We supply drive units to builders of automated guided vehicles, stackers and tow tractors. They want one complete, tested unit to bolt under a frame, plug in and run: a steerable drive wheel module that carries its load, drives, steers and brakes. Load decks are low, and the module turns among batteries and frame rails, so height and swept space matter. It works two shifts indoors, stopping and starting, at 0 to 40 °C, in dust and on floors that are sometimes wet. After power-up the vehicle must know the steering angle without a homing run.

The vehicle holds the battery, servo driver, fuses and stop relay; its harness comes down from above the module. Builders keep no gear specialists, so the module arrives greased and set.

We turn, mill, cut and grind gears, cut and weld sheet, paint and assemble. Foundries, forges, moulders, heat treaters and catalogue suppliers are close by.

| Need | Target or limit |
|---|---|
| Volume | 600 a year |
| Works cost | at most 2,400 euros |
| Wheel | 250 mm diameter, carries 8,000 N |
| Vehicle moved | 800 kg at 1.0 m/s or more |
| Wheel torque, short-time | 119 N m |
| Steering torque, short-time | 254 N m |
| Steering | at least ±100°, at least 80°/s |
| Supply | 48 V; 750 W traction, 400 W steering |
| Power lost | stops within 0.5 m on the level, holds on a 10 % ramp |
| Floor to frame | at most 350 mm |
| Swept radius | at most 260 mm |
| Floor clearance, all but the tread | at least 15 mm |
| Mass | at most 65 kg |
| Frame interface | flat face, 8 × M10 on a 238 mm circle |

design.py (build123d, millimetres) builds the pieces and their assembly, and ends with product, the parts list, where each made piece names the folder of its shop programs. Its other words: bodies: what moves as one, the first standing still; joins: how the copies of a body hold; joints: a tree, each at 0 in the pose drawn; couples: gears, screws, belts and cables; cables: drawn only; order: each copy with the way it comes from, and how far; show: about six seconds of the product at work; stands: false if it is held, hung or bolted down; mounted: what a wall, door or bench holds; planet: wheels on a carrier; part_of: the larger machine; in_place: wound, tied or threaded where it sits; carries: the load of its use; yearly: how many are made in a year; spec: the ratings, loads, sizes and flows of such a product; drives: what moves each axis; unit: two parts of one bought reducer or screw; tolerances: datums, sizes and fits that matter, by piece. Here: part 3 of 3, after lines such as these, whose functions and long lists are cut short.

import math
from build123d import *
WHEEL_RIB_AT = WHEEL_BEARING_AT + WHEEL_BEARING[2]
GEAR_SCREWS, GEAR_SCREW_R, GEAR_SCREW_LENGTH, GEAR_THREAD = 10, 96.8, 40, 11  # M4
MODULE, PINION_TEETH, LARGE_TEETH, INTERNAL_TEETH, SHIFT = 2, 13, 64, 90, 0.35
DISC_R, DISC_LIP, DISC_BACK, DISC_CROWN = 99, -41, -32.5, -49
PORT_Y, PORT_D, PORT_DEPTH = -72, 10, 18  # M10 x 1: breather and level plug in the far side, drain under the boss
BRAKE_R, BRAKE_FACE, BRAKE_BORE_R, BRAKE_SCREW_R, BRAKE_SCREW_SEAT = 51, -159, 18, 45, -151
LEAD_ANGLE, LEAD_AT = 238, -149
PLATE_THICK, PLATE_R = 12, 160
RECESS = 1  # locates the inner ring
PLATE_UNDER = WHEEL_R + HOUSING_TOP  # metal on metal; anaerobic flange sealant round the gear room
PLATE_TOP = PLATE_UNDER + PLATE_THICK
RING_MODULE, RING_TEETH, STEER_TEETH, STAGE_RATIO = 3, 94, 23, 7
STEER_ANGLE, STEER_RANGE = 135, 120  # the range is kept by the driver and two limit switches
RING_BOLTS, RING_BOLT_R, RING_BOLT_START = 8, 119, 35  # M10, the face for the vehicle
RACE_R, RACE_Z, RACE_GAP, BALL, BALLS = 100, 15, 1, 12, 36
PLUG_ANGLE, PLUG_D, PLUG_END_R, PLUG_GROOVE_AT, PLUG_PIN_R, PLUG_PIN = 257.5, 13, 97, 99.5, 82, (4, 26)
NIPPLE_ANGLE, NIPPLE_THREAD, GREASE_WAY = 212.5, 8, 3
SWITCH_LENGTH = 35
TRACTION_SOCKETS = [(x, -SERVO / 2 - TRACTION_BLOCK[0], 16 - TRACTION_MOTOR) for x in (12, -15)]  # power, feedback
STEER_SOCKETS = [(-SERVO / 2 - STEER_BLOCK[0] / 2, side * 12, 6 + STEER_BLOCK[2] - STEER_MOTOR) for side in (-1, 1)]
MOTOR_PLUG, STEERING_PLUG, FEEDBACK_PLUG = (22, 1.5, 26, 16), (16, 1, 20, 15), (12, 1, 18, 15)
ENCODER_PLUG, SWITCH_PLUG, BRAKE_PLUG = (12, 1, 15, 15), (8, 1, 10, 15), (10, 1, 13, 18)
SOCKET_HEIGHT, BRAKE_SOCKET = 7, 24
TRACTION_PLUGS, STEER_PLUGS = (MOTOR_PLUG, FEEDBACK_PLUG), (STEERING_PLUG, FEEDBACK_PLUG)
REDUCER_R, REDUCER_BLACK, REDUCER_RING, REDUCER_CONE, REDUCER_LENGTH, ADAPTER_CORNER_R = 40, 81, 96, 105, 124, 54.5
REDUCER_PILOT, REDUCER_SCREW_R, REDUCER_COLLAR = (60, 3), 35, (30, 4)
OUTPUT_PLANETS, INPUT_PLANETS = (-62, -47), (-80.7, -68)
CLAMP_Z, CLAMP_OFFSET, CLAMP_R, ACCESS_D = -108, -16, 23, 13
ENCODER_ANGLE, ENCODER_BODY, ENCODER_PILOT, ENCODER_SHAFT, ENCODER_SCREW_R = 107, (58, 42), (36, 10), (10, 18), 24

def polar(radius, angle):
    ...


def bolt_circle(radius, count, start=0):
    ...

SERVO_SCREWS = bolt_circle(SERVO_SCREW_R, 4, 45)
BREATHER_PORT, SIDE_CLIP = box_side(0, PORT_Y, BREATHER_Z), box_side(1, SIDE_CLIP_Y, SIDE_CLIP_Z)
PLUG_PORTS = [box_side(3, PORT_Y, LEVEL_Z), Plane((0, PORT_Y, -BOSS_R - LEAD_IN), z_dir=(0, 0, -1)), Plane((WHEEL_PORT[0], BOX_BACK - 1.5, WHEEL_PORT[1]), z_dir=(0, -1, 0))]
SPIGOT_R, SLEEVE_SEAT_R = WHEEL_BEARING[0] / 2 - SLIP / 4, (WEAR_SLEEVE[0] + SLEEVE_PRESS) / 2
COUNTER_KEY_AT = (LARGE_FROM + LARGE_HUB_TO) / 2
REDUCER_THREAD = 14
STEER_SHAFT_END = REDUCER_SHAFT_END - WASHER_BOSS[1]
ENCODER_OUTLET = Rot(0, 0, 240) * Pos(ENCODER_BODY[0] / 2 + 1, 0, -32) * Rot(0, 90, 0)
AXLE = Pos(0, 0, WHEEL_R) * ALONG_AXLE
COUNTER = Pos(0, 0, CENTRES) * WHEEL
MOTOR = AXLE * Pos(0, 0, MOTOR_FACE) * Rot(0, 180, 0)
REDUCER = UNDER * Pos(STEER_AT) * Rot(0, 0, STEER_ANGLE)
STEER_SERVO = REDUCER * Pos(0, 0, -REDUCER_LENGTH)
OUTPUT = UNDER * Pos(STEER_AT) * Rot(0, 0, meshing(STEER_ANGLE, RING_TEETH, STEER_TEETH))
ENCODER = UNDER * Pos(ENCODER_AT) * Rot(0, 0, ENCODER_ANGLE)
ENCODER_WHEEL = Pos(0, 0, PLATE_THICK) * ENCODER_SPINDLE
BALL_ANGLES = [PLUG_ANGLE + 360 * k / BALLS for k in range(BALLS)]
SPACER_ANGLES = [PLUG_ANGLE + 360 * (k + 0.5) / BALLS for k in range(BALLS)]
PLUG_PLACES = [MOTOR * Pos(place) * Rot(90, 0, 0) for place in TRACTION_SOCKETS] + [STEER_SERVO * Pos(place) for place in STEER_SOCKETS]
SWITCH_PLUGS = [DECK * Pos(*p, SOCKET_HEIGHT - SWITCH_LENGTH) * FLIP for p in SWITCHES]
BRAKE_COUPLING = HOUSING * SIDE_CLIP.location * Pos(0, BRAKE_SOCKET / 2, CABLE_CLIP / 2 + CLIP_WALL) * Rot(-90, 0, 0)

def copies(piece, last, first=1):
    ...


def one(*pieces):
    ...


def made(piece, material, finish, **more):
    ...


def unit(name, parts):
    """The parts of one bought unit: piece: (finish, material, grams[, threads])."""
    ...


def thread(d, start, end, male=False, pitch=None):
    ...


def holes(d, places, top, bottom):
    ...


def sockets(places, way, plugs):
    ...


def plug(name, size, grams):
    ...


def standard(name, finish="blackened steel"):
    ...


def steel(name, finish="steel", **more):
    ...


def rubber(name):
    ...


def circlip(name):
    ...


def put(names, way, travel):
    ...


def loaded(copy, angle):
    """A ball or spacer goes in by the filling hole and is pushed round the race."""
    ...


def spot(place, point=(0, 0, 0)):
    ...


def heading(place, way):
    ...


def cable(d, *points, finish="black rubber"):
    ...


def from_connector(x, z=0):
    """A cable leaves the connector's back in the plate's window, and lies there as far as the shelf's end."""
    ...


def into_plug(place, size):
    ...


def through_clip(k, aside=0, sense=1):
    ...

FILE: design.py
def wound(radius, angle, along):
    """A point of the brake lead's hank."""
    return (tuple(HANK.from_local_coords((*polar(radius, angle), along))),)


def hank():
    """The lead's spare length: down, and folded back up."""
    down = [wound(3.5, 0, along) for along in (2, 20, 40, 56)]
    up = [wound(0, 0, 66), wound(5, 150, 58), wound(3.5, 120, 40), wound(3.5, 120, 20)]
    return [((-54, -151, 186),), ((-66, -154, 183),), *down, *up, HANK_OUT]


def binding():
    """Twice round the hank at the top and three times below; its end hangs down."""
    top = [wound(10, 140 + 60 * k, 18 - k) for k in range(13)]
    low = [wound(10.5, 250 + 60 * k, 32 + k) for k in range(19)]
    return [*top, wound(14, 195, 16), *low, ((-100, -165, 122),), ((-109, -168, 114),), ((-124, -173, 111),), (HANK_END, HANK_WAY)]


CABLE_Z = PLATE_UNDER + (PLATE_THICK - RECESS) / 2
HANK = Plane((-73, -154, 181), x_dir=(0, -1, 0), z_dir=(-22, 0, -52))
HANK_OUT = (*wound(6, 200, 7), (0.3, 0.6, 0.75))
HANK_END, HANK_WAY = (-139, -178, 112), (-0.95, -0.3, 0.1)
LEAD_OUT = [spot(AXLE, (*polar(BRAKE_R + reach, LEAD_ANGLE), LEAD_AT)) for reach in (0, 10)]
LEAD_WAY = heading(AXLE, (*polar(1, LEAD_ANGLE), 0))
SLEEVE_END = ((-43, -150, 185), (-0.9, -0.05, 0.4))
PLUS_Y, MINUS_Y, ABOVE, BELOW = (0, 1, 0), (0, -1, 0), (0, 0, 1), (0, 0, -1)
TRACTION_RATIO = LARGE_TEETH / PINION_TEETH * INTERNAL_TEETH / PINION_TEETH
STEER_RATIO = RING_TEETH / STEER_TEETH * STAGE_RATIO ** 2
TRACTION_PARTS = one("Traction motor", "Traction stator", "Traction rotor", "Traction encoder") + copies("Traction bearing", 2)
STEERING_PARTS = one("Steering motor", "Steering stator", "Steering rotor", "Steering encoder") + copies("Steering bearing", 2)
REDUCER_PARTS = one("Reducer case", "Reducer adapter", "Reducer output", "Reducer carrier", "Reducer input", "Input bearing") + copies("Reducer bearing", 2) + copies("Output planet", 3) + copies("Input planet", 3)
BRAKE_PARTS = one("Brake magnet", "Brake coil", "Brake armature", "Brake band", "Brake disc", "Brake hub") + copies("Brake spring", 6) + copies("Brake sleeve", 3)

product = {
    "name": "Horizontal steerable AGV drive wheel module, 250 mm, 750 W",
    "yearly": 600,
    "pieces": {
        **made("Outer ring", "alloy steel 42CrMo4", "steel"),
        **made("Inner ring", "alloy steel 42CrMo4", "steel"),
        **made("Filling plug", "steel C45", "steel"),
        **made("Striker", "mild steel S235", "blackened steel"),
        **made("Plate", "mild steel S235", "black paint"),
        **made("Housing", "ductile iron", "black paint"),
        **made("Cap", "free-cutting steel 11SMnPb30", "blackened steel"),
        **made("Countershaft", "case-hardening steel 16MnCr5", "steel"),
        **made("Large gear", "case-hardening steel 16MnCr5", "steel"),
        **made("Pinion shaft", "case-hardening steel 16MnCr5", "steel"),
        **made("Wheel core", "ductile iron", "steel"),
        **made("Tread", "rubber PU", "#f0a818 plastic"),
        **made("Internal gear", "alloy steel 42CrMo4", "steel"),
        **made("Clamp ring", "steel C45", "steel"),
        **made("Wheel shim", "steel DC01", "steel"),
        **made("Motor adapter", "aluminium 6061-T6", "aluminium"),
        **made("Brake flange", "steel C45", "blackened steel"),
        **made("Steering pinion", "alloy steel 42CrMo4", "steel"),
        **made("End washer", "free-cutting steel 11SMnPb30", "zinc steel"),
        **made("Encoder gear", "acetal (POM)", "black plastic"),
        **unit("AC servo motor, 80 frame, 48 V 20 A 750 W 3000 rpm, with encoder", {
            "Traction motor": ("black paint", "aluminium", 850, sockets(TRACTION_SOCKETS, MINUS_Y, TRACTION_PLUGS)), "Traction stator": ("copper", "steel", 1350),
            "Traction rotor": ("steel", "steel", 850), "Traction bearing": ("steel", "steel", 60), "Traction encoder": ("green plastic", "PBT", 30)}),
        **unit("AC servo motor, 80 frame, 48 V 11 A 400 W 3000 rpm, with encoder", {
            "Steering motor": ("black paint", "aluminium", 700, sockets(STEER_SOCKETS, ABOVE, STEER_PLUGS)), "Steering stator": ("copper", "steel", 800),
            "Steering rotor": ("steel", "steel", 500), "Steering bearing": ("steel", "steel", 60), "Steering encoder": ("green plastic", "PBT", 30)}),
        **unit("planetary reducer, size 80, two stages, 49:1, output on taper rollers for 4.5 kN radial, shaft 25 shortened to order", {
            "Reducer case": ("black paint", "steel", 1250, holes(6, bolt_circle(REDUCER_SCREW_R, 4, 45), 0, -REDUCER_THREAD)),
            "Reducer adapter": ("aluminium", "aluminium", 400, holes(5, SERVO_SCREWS, -REDUCER_LENGTH, 11 - REDUCER_LENGTH)),
            "Reducer output": ("steel", "steel", 490, holes(6, [(0, 0)], STEER_SHAFT_END, STEER_SHAFT_END - 18)),
            "Reducer carrier": ("steel", "steel", 160), "Reducer input": ("steel", "steel", 260, [thread(5, (CLAMP_OFFSET, -0.75, CLAMP_Z), (CLAMP_OFFSET, -15, CLAMP_Z))]),
            "Reducer bearing": ("steel", "steel", 170), "Input bearing": ("steel", "steel", 80), "Output planet": ("steel", "steel", 58), "Input planet": ("steel", "steel", 45)}),
        **unit("spring-applied brake, size 08, 8 N m, 24 V 25 W", {
            "Brake magnet": ("#181b22 paint", "steel", 1150), "Brake coil": ("copper", "copper", 280), "Brake armature": ("steel", "steel", 380),
            "Brake spring": ("steel", "spring steel", 2), "Brake sleeve": ("steel", "steel", 3), "Brake band": ("black rubber", "rubber NBR", 15),
            "Brake disc": ("#6b5a48 plastic", "aluminium", 65), "Brake hub": ("steel", "steel", 55)}),
        **unit("absolute multiturn encoder, 58 clamping flange, CANopen, 24 V", {
            "Angle encoder": ("aluminium", "aluminium", 280, holes(4, bolt_circle(ENCODER_SCREW_R, 3), 0, -10) + sockets([spot(ENCODER_OUTLET)], heading(ENCODER_OUTLET, ABOVE), [ENCODER_PLUG])),
            "Encoder shaft": ("steel", "steel", 25)}),
        **unit("ball bearing 61828-2RS C3, 140x175x18", {"Wheel bearing inner": ("steel", "steel", 360), "Wheel bearing outer": ("steel", "steel", 570)}),
        **unit("ball bearing 6007, 35x62x14", {"Back bearing inner": ("steel", "steel", 55), "Back bearing outer": ("steel", "steel", 100)}),
        **unit("ball bearing 16008, 40x68x9", {"Front bearing inner": ("steel", "steel", 45), "Front bearing outer": ("steel", "steel", 80)}),
        "Shaft bearing inner": {"bought": "BEARING 6003"}, "Shaft bearing outer": {"bought": "BEARING 6003"},
        "Ball": {"bought": "BALL 12"},
        "Ball spacer": {"bought": "slewing ring ball spacer for 12 mm balls", "finish": "white plastic", "material": "PA6"},
        # The lips of all seals are drawn as they lie on their lands, without their preload
        "Ring seal": rubber("slewing ring lip seal 193, NBR"),
        "Wheel seal": rubber("rotary shaft seal 192x202x7 with dust lip, NBR, machined to order"),
        "Wear sleeve": {"bought": "shaft wear sleeve 191x192x8, hardened stainless, plunge ground to Ra 0.4", "finish": "steel", "material": "stainless steel 420"},
        "Hub seal": rubber("rotary shaft seal 150x180x12 with dust lip, NBR"),
        "Adapter seal": rubber("rotary shaft seal 32x45x7, NBR"),
        "Flange seal": rubber("rotary shaft seal 17x30x7, NBR"),
        "Cap seal": rubber("ORING 66x2"), "Adapter ring": rubber("ORING 60x2"), "Flange ring": rubber("ORING 37x1.5"), "Spigot ring": rubber("ORING 140x2"),
        "Grease nipple": steel("grease nipple DIN 71412 A M6", "zinc steel", threads=[thread(6, (0, 0, 0), (0, 0, -5.5), True)]),
        "Fill plug": steel("taper screw plug DIN 906 M10x1", "blackened steel", threads=[thread(PORT_D, (0, 0, 0), (0, 0, -8), True, 1)]),
        "Breather": steel("gear box breather with splash baffle, M10x1 taper", "zinc steel", threads=[thread(PORT_D, (0, 0, 0), (0, 0, -8), True, 1)]),
        "Gear key": steel("parallel key 10x8x16, form A, of DIN 6880 key steel"), "Hub key": steel("parallel key DIN 6885 A 5x5x14"),
        "Motor key": steel("parallel key DIN 6885 A 6x6x22"), "Pinion key": steel("parallel key DIN 6885 A 8x7x25"),
        "Shim": steel("shim ring DIN 988 55x68x0.5"),
        "Bore circlip": circlip("circlip DIN 472 68x2.5"), "Shaft circlip": circlip("circlip DIN 471 17x1"), "Hub circlip": circlip("circlip DIN 471 15x1"),
        "Dowel": {"bought": "ISO2338 8x20"}, "Plug pin": {"bought": "ISO2338 4x26"}, "Stop pin": {"bought": "ISO2338 10x16"},
        "Gear pin": {"bought": "spring pin ISO 8752 4x16", "finish": "blackened steel", "material": "spring steel"},  # drawn as fitted, without its slit
        # Cap screws are of grade 12.9 and countersunk ones of 10.9; all are set with medium thread locker, which also seals them.
        "Ring screw": standard("ISO4762 M8x25"), "Plate screw": standard("ISO10642 M10x30"), "Gear screw": standard("ISO4762 M4x40"),
        "Adapter screw": standard("ISO4762 M6x25"), "Motor screw": standard("ISO4762 M5x16"), "Clamp screw": standard("ISO4762 M5x16"),
        "Brake screw": standard("ISO4762 M5x45"), "Flange screw": standard("ISO10642 M5x20"), "Reducer screw": standard("ISO10642 M6x20"),
        "Pinion screw": standard("ISO10642 M6x20"), "Encoder screw": standard("ISO10642 M4x20"), "Striker screw": standard("ISO10642 M5x12"),
        "Spigot screw": standard("ISO10642 M5x16"), "Connector screw": standard("ISO4762 M4x10"), "Clip screw": standard("ISO4762 M4x10"), "Set screw": standard("ISO4026 M4x10"),
        "Lock nut": standard("ISO4035 M8x1", "zinc steel"),
        "Access plug": {"bought": "push-in hole plug 11", "finish": "black plastic", "material": "HDPE"},
        "Limit switch": steel("inductive proximity switch M8x1x35, flush, 2 mm, 24 V PNP NC, with M8 socket", "chrome", grams=15, threads=[thread(8, (0, 0, 0), (0, 0, SWITCH_LENGTH), True, 1)]),
        "Connector": {"bought": "circular bayonet receptacle, shell 40, IP67, 4 contacts of 46 A, 4 of 25 A and 24 of 5 A, with potted back", "finish": "black plastic", "material": "PBT-GF30", "grams": 110},
        "Motor plug": plug("keyed circular power plug M22x1.5, 4 contacts of 45 A", MOTOR_PLUG, 30),
        "Steering plug": plug("keyed circular power plug M16x1, 4 contacts of 25 A", STEERING_PLUG, 15),
        "Feedback plug": plug("screened signal plug M12x1, A-coded, 8 contacts", FEEDBACK_PLUG, 12),
        "Encoder plug": plug("screened signal plug M12x1, A-coded, 5 contacts", ENCODER_PLUG, 10),
        "Switch plug": plug("sensor plug M8x1, 3 contacts", SWITCH_PLUG, 4),
        "Brake plug": plug("keyed cable plug M10x1, 2 contacts of 4 A", BRAKE_PLUG, 6),
        "Brake socket": {"bought": "keyed cable socket M10x1, 2 contacts of 4 A", "finish": "black plastic", "material": "PA6", "grams": 8, "threads": sockets([(0, 0, 0)], ABOVE, [BRAKE_PLUG])},
        "Cable clip": {"bought": "nylon P-clip 13", "finish": "black plastic", "material": "PA6"},
        "Lead clip": {"bought": "nylon P-clip 4", "finish": "black plastic", "material": "PA6"},
    },
    # The balls of each bought bearing are drawn as part of its outer ring
    "bodies": {
        "fixed ring": one("Outer ring", "Striker") + copies("Striker screw", 2),
        "carrier": one("Inner ring", "Filling plug", "Plug pin", "Grease nipple", "Plate", "Housing", "Wear sleeve", "Breather", "Cap", "Cap seal", "Back bearing outer", "Front bearing outer",
                       "Shim", "Bore circlip", "Shaft bearing outer", "Wheel shim", "Clamp ring", "Spigot ring", "Motor adapter", "Adapter seal", "Adapter ring", "Traction motor", "Traction stator",
                       "Traction encoder", "Brake flange", "Flange seal", "Flange ring", "Brake magnet", "Brake coil", "Brake armature", "Brake band", "Reducer case", "Reducer adapter", "Access plug",
                       "Steering motor", "Steering stator", "Steering encoder", "Input bearing", "Angle encoder", "Connector", "Motor plug", "Steering plug", "Encoder plug", "Brake socket", "Brake plug")
        + [copy for piece, count in {"Ball": BALLS, "Ball spacer": BALLS, "Ring seal": 2, "Ring screw": RING_BOLTS, "Plate screw": 6, "Dowel": 2, "Wheel bearing inner": 2, "Adapter screw": 3,
                                     "Traction bearing": 2, "Motor screw": 8, "Flange screw": 4, "Brake spring": 6, "Brake sleeve": 3, "Brake screw": 3, "Reducer bearing": 2, "Reducer screw": 4,
                                     "Steering bearing": 2, "Encoder screw": 3, "Limit switch": 2, "Lock nut": 2, "Stop pin": 2, "Fill plug": 3, "Spigot screw": 6,
                                     "Connector screw": 4, "Feedback plug": 2, "Switch plug": 2, "Cable clip": 2, "Lead clip": 2, "Clip screw": 4}.items()
           for copy in copies(piece, count)],
        "wheel": one("Wheel core", "Tread", "Internal gear", "Wheel seal", "Hub seal") + copies("Gear screw", GEAR_SCREWS) + copies("Gear pin", 2) + copies("Wheel bearing outer", 2),
        "countershaft": one("Countershaft", "Gear key", "Large gear", "Back bearing inner", "Front bearing inner"),
        "traction rotor": one("Pinion shaft", "Shaft bearing inner", "Shaft circlip", "Hub key", "Hub circlip", "Traction rotor", "Motor key", "Brake disc", "Brake hub"),
        "steering pinion": one("Reducer output", "Pinion key", "Steering pinion", "End washer", "Pinion screw") + copies("Output planet", 3),
        "first carrier": one("Reducer carrier") + copies("Input planet", 3),
        "steering rotor": one("Reducer input", "Clamp screw", "Steering rotor"),
        "encoder gear": one("Encoder shaft", "Encoder gear", "Set screw"),
    },

    # Gear box and wheel each have their own sump of semi-fluid grease. The box is filled by the breather's hole up to its level plug, the wheel by the plug in the disc
    # up to that hole, where it is also sucked out; the wheel breathes into the box through the pinion's hole. The slewing ring is greased by its nipple.
    "joins": [
        ["Tread-1", "Wheel core-1", "overmould"],
        ["Wear sleeve-1", "Housing-1", "press"], ["Plug pin-1", "Inner ring-1", "press"], *[[copy, "Housing-1", "press"] for copy in copies("Dowel", 2)],
        *[[copy, "Plate-1", "press"] for copy in copies("Stop pin", 2)],
        ["Back bearing inner-1", "Countershaft-1", "press"], ["Front bearing inner-1", "Countershaft-1", "press"], ["Shaft bearing inner-1", "Pinion shaft-1", "press"],
        ["Back bearing outer-1", "Housing-1", "press"], ["Front bearing outer-1", "Housing-1", "press"],
        *[[copy, "Wheel core-1", "press"] for copy in copies("Wheel bearing outer", 2)],
        *[[copy, other, "press"] for copy in copies("Gear pin", 2) for other in one("Wheel core", "Internal gear")],
        ["Wheel seal-1", "Wheel core-1", "press"], ["Hub seal-1", "Wheel core-1", "press"], ["Adapter seal-1", "Motor adapter-1", "press"], ["Flange seal-1", "Brake flange-1", "press"],
        ["Access plug-1", "Reducer adapter-1", "press"], ["Reducer input-1", "Steering rotor-1", "clamp"], ["Cable clip-2", "Brake socket-1", "clamp"],
    ],
    "joints": [
        {"name": "steer", "type": "hinge", "on": "fixed ring", "moves": "carrier", "at": [0, 0, PLATE_TOP + RACE_Z], "axis": ABOVE, "range": [-STEER_RANGE, STEER_RANGE]},
        {"name": "wheel", "type": "hinge", "on": "carrier", "moves": "wheel", "at": spot(AXLE), "axis": PLUS_Y},
        {"name": "countershaft", "type": "hinge", "on": "carrier", "moves": "countershaft", "at": spot(COUNTER, (0, 0, COUNTER_KEY_AT)), "axis": PLUS_Y},
        {"name": "traction rotor", "type": "hinge", "on": "carrier", "moves": "traction rotor", "at": spot(MOTOR), "axis": PLUS_Y},
        {"name": "steering pinion", "type": "hinge", "on": "carrier", "moves": "steering pinion", "at": spot(REDUCER), "axis": ABOVE},
        {"name": "first carrier", "type": "hinge", "on": "carrier", "moves": "first carrier", "at": spot(REDUCER, (0, 0, OUTPUT_PLANETS[0])), "axis": ABOVE},
        {"name": "steering rotor", "type": "hinge", "on": "carrier", "moves": "steering rotor", "at": spot(STEER_SERVO), "axis": ABOVE},
        {"name": "encoder gear", "type": "hinge", "on": "carrier", "moves": "encoder gear", "at": spot(ENCODER), "axis": ABOVE},
    ],
    "couples": [
        {"follows": "countershaft", "drive": "wheel", "ratio": INTERNAL_TEETH / PINION_TEETH, "between": ["Countershaft-1", "Internal gear-1"]},
        {"follows": "traction rotor", "drive": "countershaft", "ratio": -LARGE_TEETH / PINION_TEETH, "between": ["Pinion shaft-1", "Large gear-1"]},
        {"follows": "steering pinion", "drive": "steer", "ratio": RING_TEETH / STEER_TEETH, "between": ["Steering pinion-1", "Outer ring-1"], "planet": True},
        {"follows": "encoder gear", "drive": "steer", "ratio": RING_TEETH / STEER_TEETH, "between": ["Encoder gear-1", "Outer ring-1"], "planet": True},
        {"follows": "first carrier", "drive": "steering pinion", "ratio": STAGE_RATIO, "between": ["Reducer carrier-1", "Output planet-1"], "unit": True},
        {"follows": "steering rotor", "drive": "first carrier", "ratio": STAGE_RATIO, "between": ["Reducer input-1", "Input planet-1"], "unit": True},
    ],
    # 2.39 and 1.27 N m at 3000 rpm, twice that at peak; the gearing passes 95 % and 90 %
    "drives": [
        {"joint": "wheel", "by": ["Traction stator-1", "Traction rotor-1"], "rated": round(2.39 * TRACTION_RATIO * 0.95), "peak": round(4.78 * TRACTION_RATIO * 0.95),
         "speed": round(18000 / TRACTION_RATIO), "brake": True},
        {"joint": "steer", "by": ["Steering stator-1", "Steering rotor-1"], "rated": round(1.27 * STEER_RATIO * 0.9), "peak": round(2.54 * STEER_RATIO * 0.9),
         "speed": round(18000 / STEER_RATIO), "brake": False},
    ],
    # The vehicle holds the battery, the fuses, the stop relay and the two-channel driver (18 to 70 V, 50 A a channel, set to each motor's peak). Its harness comes down
    # the steering axis, where it has room to twist, and ends in a bayonet plug with a cable clamp, which locks onto the connector. That stands on the axis and does not swing.
    # 48 V, 31 A: driver channel 1 to the traction motor, 20 A and 40 A peak, 4 x 2.5 mm2, by the 46 A contacts and the 45 A plug;
    # channel 2 to the steering motor, 11 A and 22 A peak, 4 x 1.5 mm2, by the 25 A contacts and the 25 A plug.
    # 5 V, 0.3 A from the driver: both motor encoders, serial, a screened cable of 4 cores each, to its feedback inputs.
    # 24 V, 1.2 A from the vehicle: the angle encoder (4 cores with CAN, screened), both limit switches (3 cores each, to the driver's limit inputs),
    # and the brake coil, 1.05 A, 2 cores, to the driver's brake output, which has the suppressor diode.
    # Of the 24 contacts of 5 A these take 8 + 4 + 6 + 2, and the screens 3.
    # The stop button drops the relay, which takes 48 V off the driver and 24 V off the brake: the springs then stop the wheel.
    # The loom is made up on the bench with the connector and all its plugs; these pass one by one through the window behind the shelf, 44 x 29, in either direction.
    # The brake's pale lead has its spare length bound in a hank, and runs on in a black sleeve under the boss to its plug on the far side
    "cables": [
        cable(9.5, *from_connector(3.5), ((2, 63, 261), (-0.1, 0.65, -0.75)), into_plug(PLUG_PLACES[0], MOTOR_PLUG)),
        cable(5.5, *from_connector(11.5), ((12, 60, 260), (0, 0.7, -0.7)), into_plug(PLUG_PLACES[1], FEEDBACK_PLUG)),
        cable(7, *from_connector(-16.5), ((-19, 55, 268), (-0.3, 0.8, -0.5)), through_clip(0, -2.9), ((-85, 150, 209), (0.25, 0.1, -0.95)), ((-63, 113, 155), (0.1, -0.6, -0.8)), into_plug(PLUG_PLACES[2], STEERING_PLUG)),
        cable(5.5, *from_connector(-10), ((-10, 53, 267), (-0.1, 0.85, -0.55)), through_clip(0, 3.5), ((-76, 140, 215), (0.05, -0.1, -1)), ((-72, 98, 158), (-0.3, -0.6, -0.75)), into_plug(PLUG_PLACES[3], FEEDBACK_PLUG)),
        cable(5, *from_connector(-4.2, 2.2), ((-5, 62, 265), (0, 0.85, -0.5)), ((1, 98, 250), (0.45, 0.85, -0.25)), ((19, 136, 239), (-0.2, 1, 0)), into_plug(ENCODER * ENCODER_OUTLET, ENCODER_PLUG)),
        cable(3.5, *from_connector(17, 2.2), ((19, 58, 266), (0.3, 0.8, -0.5)), ((43, 93, 265), (0.95, 0.3, 0.15)), through_clip(1, 0, -1), ((115, 49, 239), (0.2, -0.45, -0.85)), ((118, 22, 224), (0, -0.95, 0.35)),
              into_plug(SWITCH_PLUGS[0], SWITCH_PLUG)),
        cable(3.5, *from_connector(-4.2, -2.6), ((-7, 56, 259), (-0.3, 0.7, -0.65)), ((-33, 102, 223), (-0.55, 0.8, 0.3)), into_plug(SWITCH_PLUGS[1], SWITCH_PLUG)),
        cable(4, *from_connector(17, -2.2), ((21, 54, 263), (0.3, 0.8, -0.5)), ((61, 79, 265), (1, 0.15, 0.05)), through_clip(2, 0, -1), ((100, -34, 256), (-0.1, -0.85, -0.5)),
              (spot(BRAKE_COUPLING, (0, 0, -BRAKE_SOCKET)), heading(BRAKE_COUPLING, ABOVE))),
        cable(7, (LEAD_OUT[0], LEAD_WAY), SLEEVE_END),
        cable(5.6, SLEEVE_END, *hank(), finish="#d9d6c8 plastic"),
        cable(6, HANK_OUT, ((-67, -130, 182), (0.3, 0.95, -0.05)), ((-43, -99, 116), (0.65, 0, -0.8)), ((0, -90, 88), (1, 0.15, 0.05)), ((55, -72, 115), (0.6, 0.25, 0.75)), into_plug(BRAKE_COUPLING, BRAKE_PLUG)),
        cable(5.6, *binding(), finish="#d9d6c8 plastic"),
    ],
    "order": [
        put("Housing-1", ABOVE, 10),
        put(copies("Dowel", 2), ABOVE, 20),
        put("Wear sleeve-1", PLUS_Y, 100),
        put(one("Back bearing inner", "Back bearing outer"), MINUS_Y, 70),
        {"put": ["Large gear-1"], "path": [[0, -2, 0], [0, 0, 140]]},
        {"group": "countershaft", "steps": [put("Countershaft-1", ABOVE, 10), put("Gear key-1", ABOVE, 15)]},
        put("@countershaft", MINUS_Y, 110),  # here and in the next step the 6007's inner ring rests on the press's fork, so that its balls take no load
        put(one("Front bearing inner", "Front bearing outer"), MINUS_Y, 30),
        put("Shim-1", MINUS_Y, 20),
        put("Bore circlip-1", MINUS_Y, 20),
        {"group": "cap", "steps": [put("Cap-1", MINUS_Y, 10), put("Cap seal-1", PLUS_Y, 10)]},
        put("@cap", MINUS_Y, 15),
        put("Pinion shaft-1", PLUS_Y, 200),
        put(one("Shaft bearing inner", "Shaft bearing outer"), MINUS_Y, 60),
        put("Shaft circlip-1", MINUS_Y, 50),
        {"group": "wheel", "steps": [
            put("Wheel core-1", ABOVE, 10), {"put": ["Tread-1"], "in_place": "poured"},
            put(["Wheel bearing inner-1", "Wheel bearing outer-1"], MINUS_Y, 60), put(["Wheel bearing inner-2", "Wheel bearing outer-2"], PLUS_Y, 40), put("Hub seal-1", PLUS_Y, 20),
            put(copies("Gear pin", 2), MINUS_Y, 45), put("Internal gear-1", MINUS_Y, 40), put(copies("Gear screw", GEAR_SCREWS), PLUS_Y, 80), put("Wheel seal-1", MINUS_Y, 20)]},
        put("@wheel", PLUS_Y, 100),
        put("Wheel shim-1", PLUS_Y, 15),
        {"group": "clamp ring", "steps": [put("Clamp ring-1", PLUS_Y, 10), put("Spigot ring-1", MINUS_Y, 10)]},
        put("@clamp ring", PLUS_Y, 20),
        put(copies("Spigot screw", 6), PLUS_Y, 25),
        {"group": "traction drive", "steps": [
            put(TRACTION_PARTS, PLUS_Y, 10), put("Motor key-1", BELOW, 15), put("Motor adapter-1", MINUS_Y, 50), put(copies("Motor screw", 4), PLUS_Y, 140),
            put("Adapter seal-1", MINUS_Y, 30), put("Adapter ring-1", MINUS_Y, 25)]},
        put("@traction drive", PLUS_Y, 100),
        put(copies("Adapter screw", 3), MINUS_Y, 40),
        {"group": "flange", "steps": [put("Brake flange-1", MINUS_Y, 10), put("Flange seal-1", PLUS_Y, 20), put("Flange ring-1", PLUS_Y, 15)]},
        put("@flange", MINUS_Y, 50),
        put(copies("Flange screw", 4), MINUS_Y, 30),
        put("Hub key-1", BELOW, 15),
        put(BRAKE_PARTS, MINUS_Y, 40),
        put(copies("Brake screw", 3), MINUS_Y, 60),
        put("Hub circlip-1", MINUS_Y, 35),
        *[put(copy, tuple(port.z_dir), 15) for copy, port in zip([*copies("Fill plug", 3), "Breather-1"], [*PLUG_PORTS, BREATHER_PORT])],
        {"group": "plate", "steps": [put("Plate-1", ABOVE, 10), put(copies("Stop pin", 2), ABOVE, 20)]},
        put("@plate", ABOVE, 20),
        put(copies("Plate screw", 6), ABOVE, 40),
        {"group": "steering drive", "steps": [
            put(REDUCER_PARTS, ABOVE, 10), put("Clamp screw-1", heading(REDUCER, PLUS_Y), 55), put(STEERING_PARTS, BELOW, 40), put(copies("Motor screw", 8, 5), BELOW, 110),
            put("Access plug-1", heading(REDUCER, PLUS_Y), 10), put("Pinion key-1", heading(OUTPUT, (1, 0, 0)), 15)]},
        put("@steering drive", BELOW, 40),
        put(copies("Reducer screw", 4), ABOVE, 30),
        put(one("Angle encoder", "Encoder shaft"), BELOW, 35),
        put(copies("Encoder screw", 3), ABOVE, 30),
        put(copies("Limit switch", 2), BELOW, 20),
        put(copies("Lock nut", 2), BELOW, 30),
        put("Connector-1", ABOVE, 35),
        put(copies("Connector screw", 4), ABOVE, 20),
        {"put": one("Motor plug", "Feedback plug"), "path": [[0, 0, 12], [0, 150, 0]]},
        {"put": ["Steering plug-1", "Feedback plug-2"], "path": [[0, 0, 10], [*polar(-23, STEER_ANGLE), 0], [0, 0, -130]]},
        put("Encoder plug-1", heading(ENCODER * ENCODER_OUTLET, ABOVE), 15),
        put(copies("Switch plug", 2), BELOW, 15),
        put("Encoder gear-1", ABOVE, 25),
        put("Set screw-1", heading(ENCODER_WHEEL, (1, 0, 0)), 45),
        {"group": "slewing ring", "steps": [
            put("Inner ring-1", ABOVE, 10), put("Outer ring-1", ABOVE, 30),
            *[step for k in reversed(range(BALLS)) for step in (loaded(f"Ball spacer-{k + 1}", SPACER_ANGLES[k]), loaded(f"Ball-{k + 1}", BALL_ANGLES[k]))],
            put("Filling plug-1", (*polar(-1, PLUG_ANGLE), 0), 40), put("Plug pin-1", BELOW, 30), put("Grease nipple-1", (*polar(-1, NIPPLE_ANGLE), 0), 15),
            put("Ring seal-1", BELOW, 15), put("Ring seal-2", ABOVE, 15), put("Striker-1", BELOW, 15), put(copies("Striker screw", 2), BELOW, 20)]},
        put("@slewing ring", ABOVE, 40),
        put(copies("Ring screw", RING_BOLTS), ABOVE, 45),
        put("Steering pinion-1", ABOVE, 40),
        put("End washer-1", ABOVE, 10),
        put("Pinion screw-1", ABOVE, 25),
        put(["Cable clip-1", *copies("Lead clip", 2)], BELOW, 15),
        put(copies("Clip screw", 3), BELOW, 15),
        {"group": "brake socket", "steps": [put("Brake socket-1", ABOVE, 10), put("Cable clip-2", heading(BRAKE_COUPLING, ABOVE), 30)]},
        put("@brake socket", tuple(SIDE_CLIP.z_dir), 20),
        put("Clip screw-4", tuple(SIDE_CLIP.z_dir), 15),
        put("Brake plug-1", heading(BRAKE_COUPLING, ABOVE), 12),
    ],
    "show": [
        {"move": {"wheel": 360}, "seconds": 1.2},
        {"move": {"steer": 90, "wheel": 720}, "seconds": 1.4},
        {"move": {"steer": -90, "wheel": 1440}, "seconds": 2.4},
        {"move": {"steer": 0, "wheel": 1800}, "seconds": 1.4},
    ],
    # The milled seats of the wear sleeve and the wheel bearings are gauged between the finishing laps.
    "tolerances": {"Housing": {"features": [{"at": [0, (DISC_LIP + DISC_BACK) / 2, -SLEEVE_SEAT_R], "size": "js7"}, {"at": [0, WHEEL_RIB_AT, -SPIGOT_R], "size": "js7"}]}},
    "stands": False,
    "mounted": ["Outer ring-1"],
    "part_of": "automated guided vehicle",
    "carries": [{"on": ["Tread-1"], "newtons": 8000, "way": ABOVE}],
    "spec": {"grams": 56000, "volts": 48, "watts": 1150, "mates": [["Outer ring-1", "PCD 238"]], "loads": [{"joint": "wheel", "newton_metres": 119}, {"joint": "steer", "newton_metres": 254}]},
}
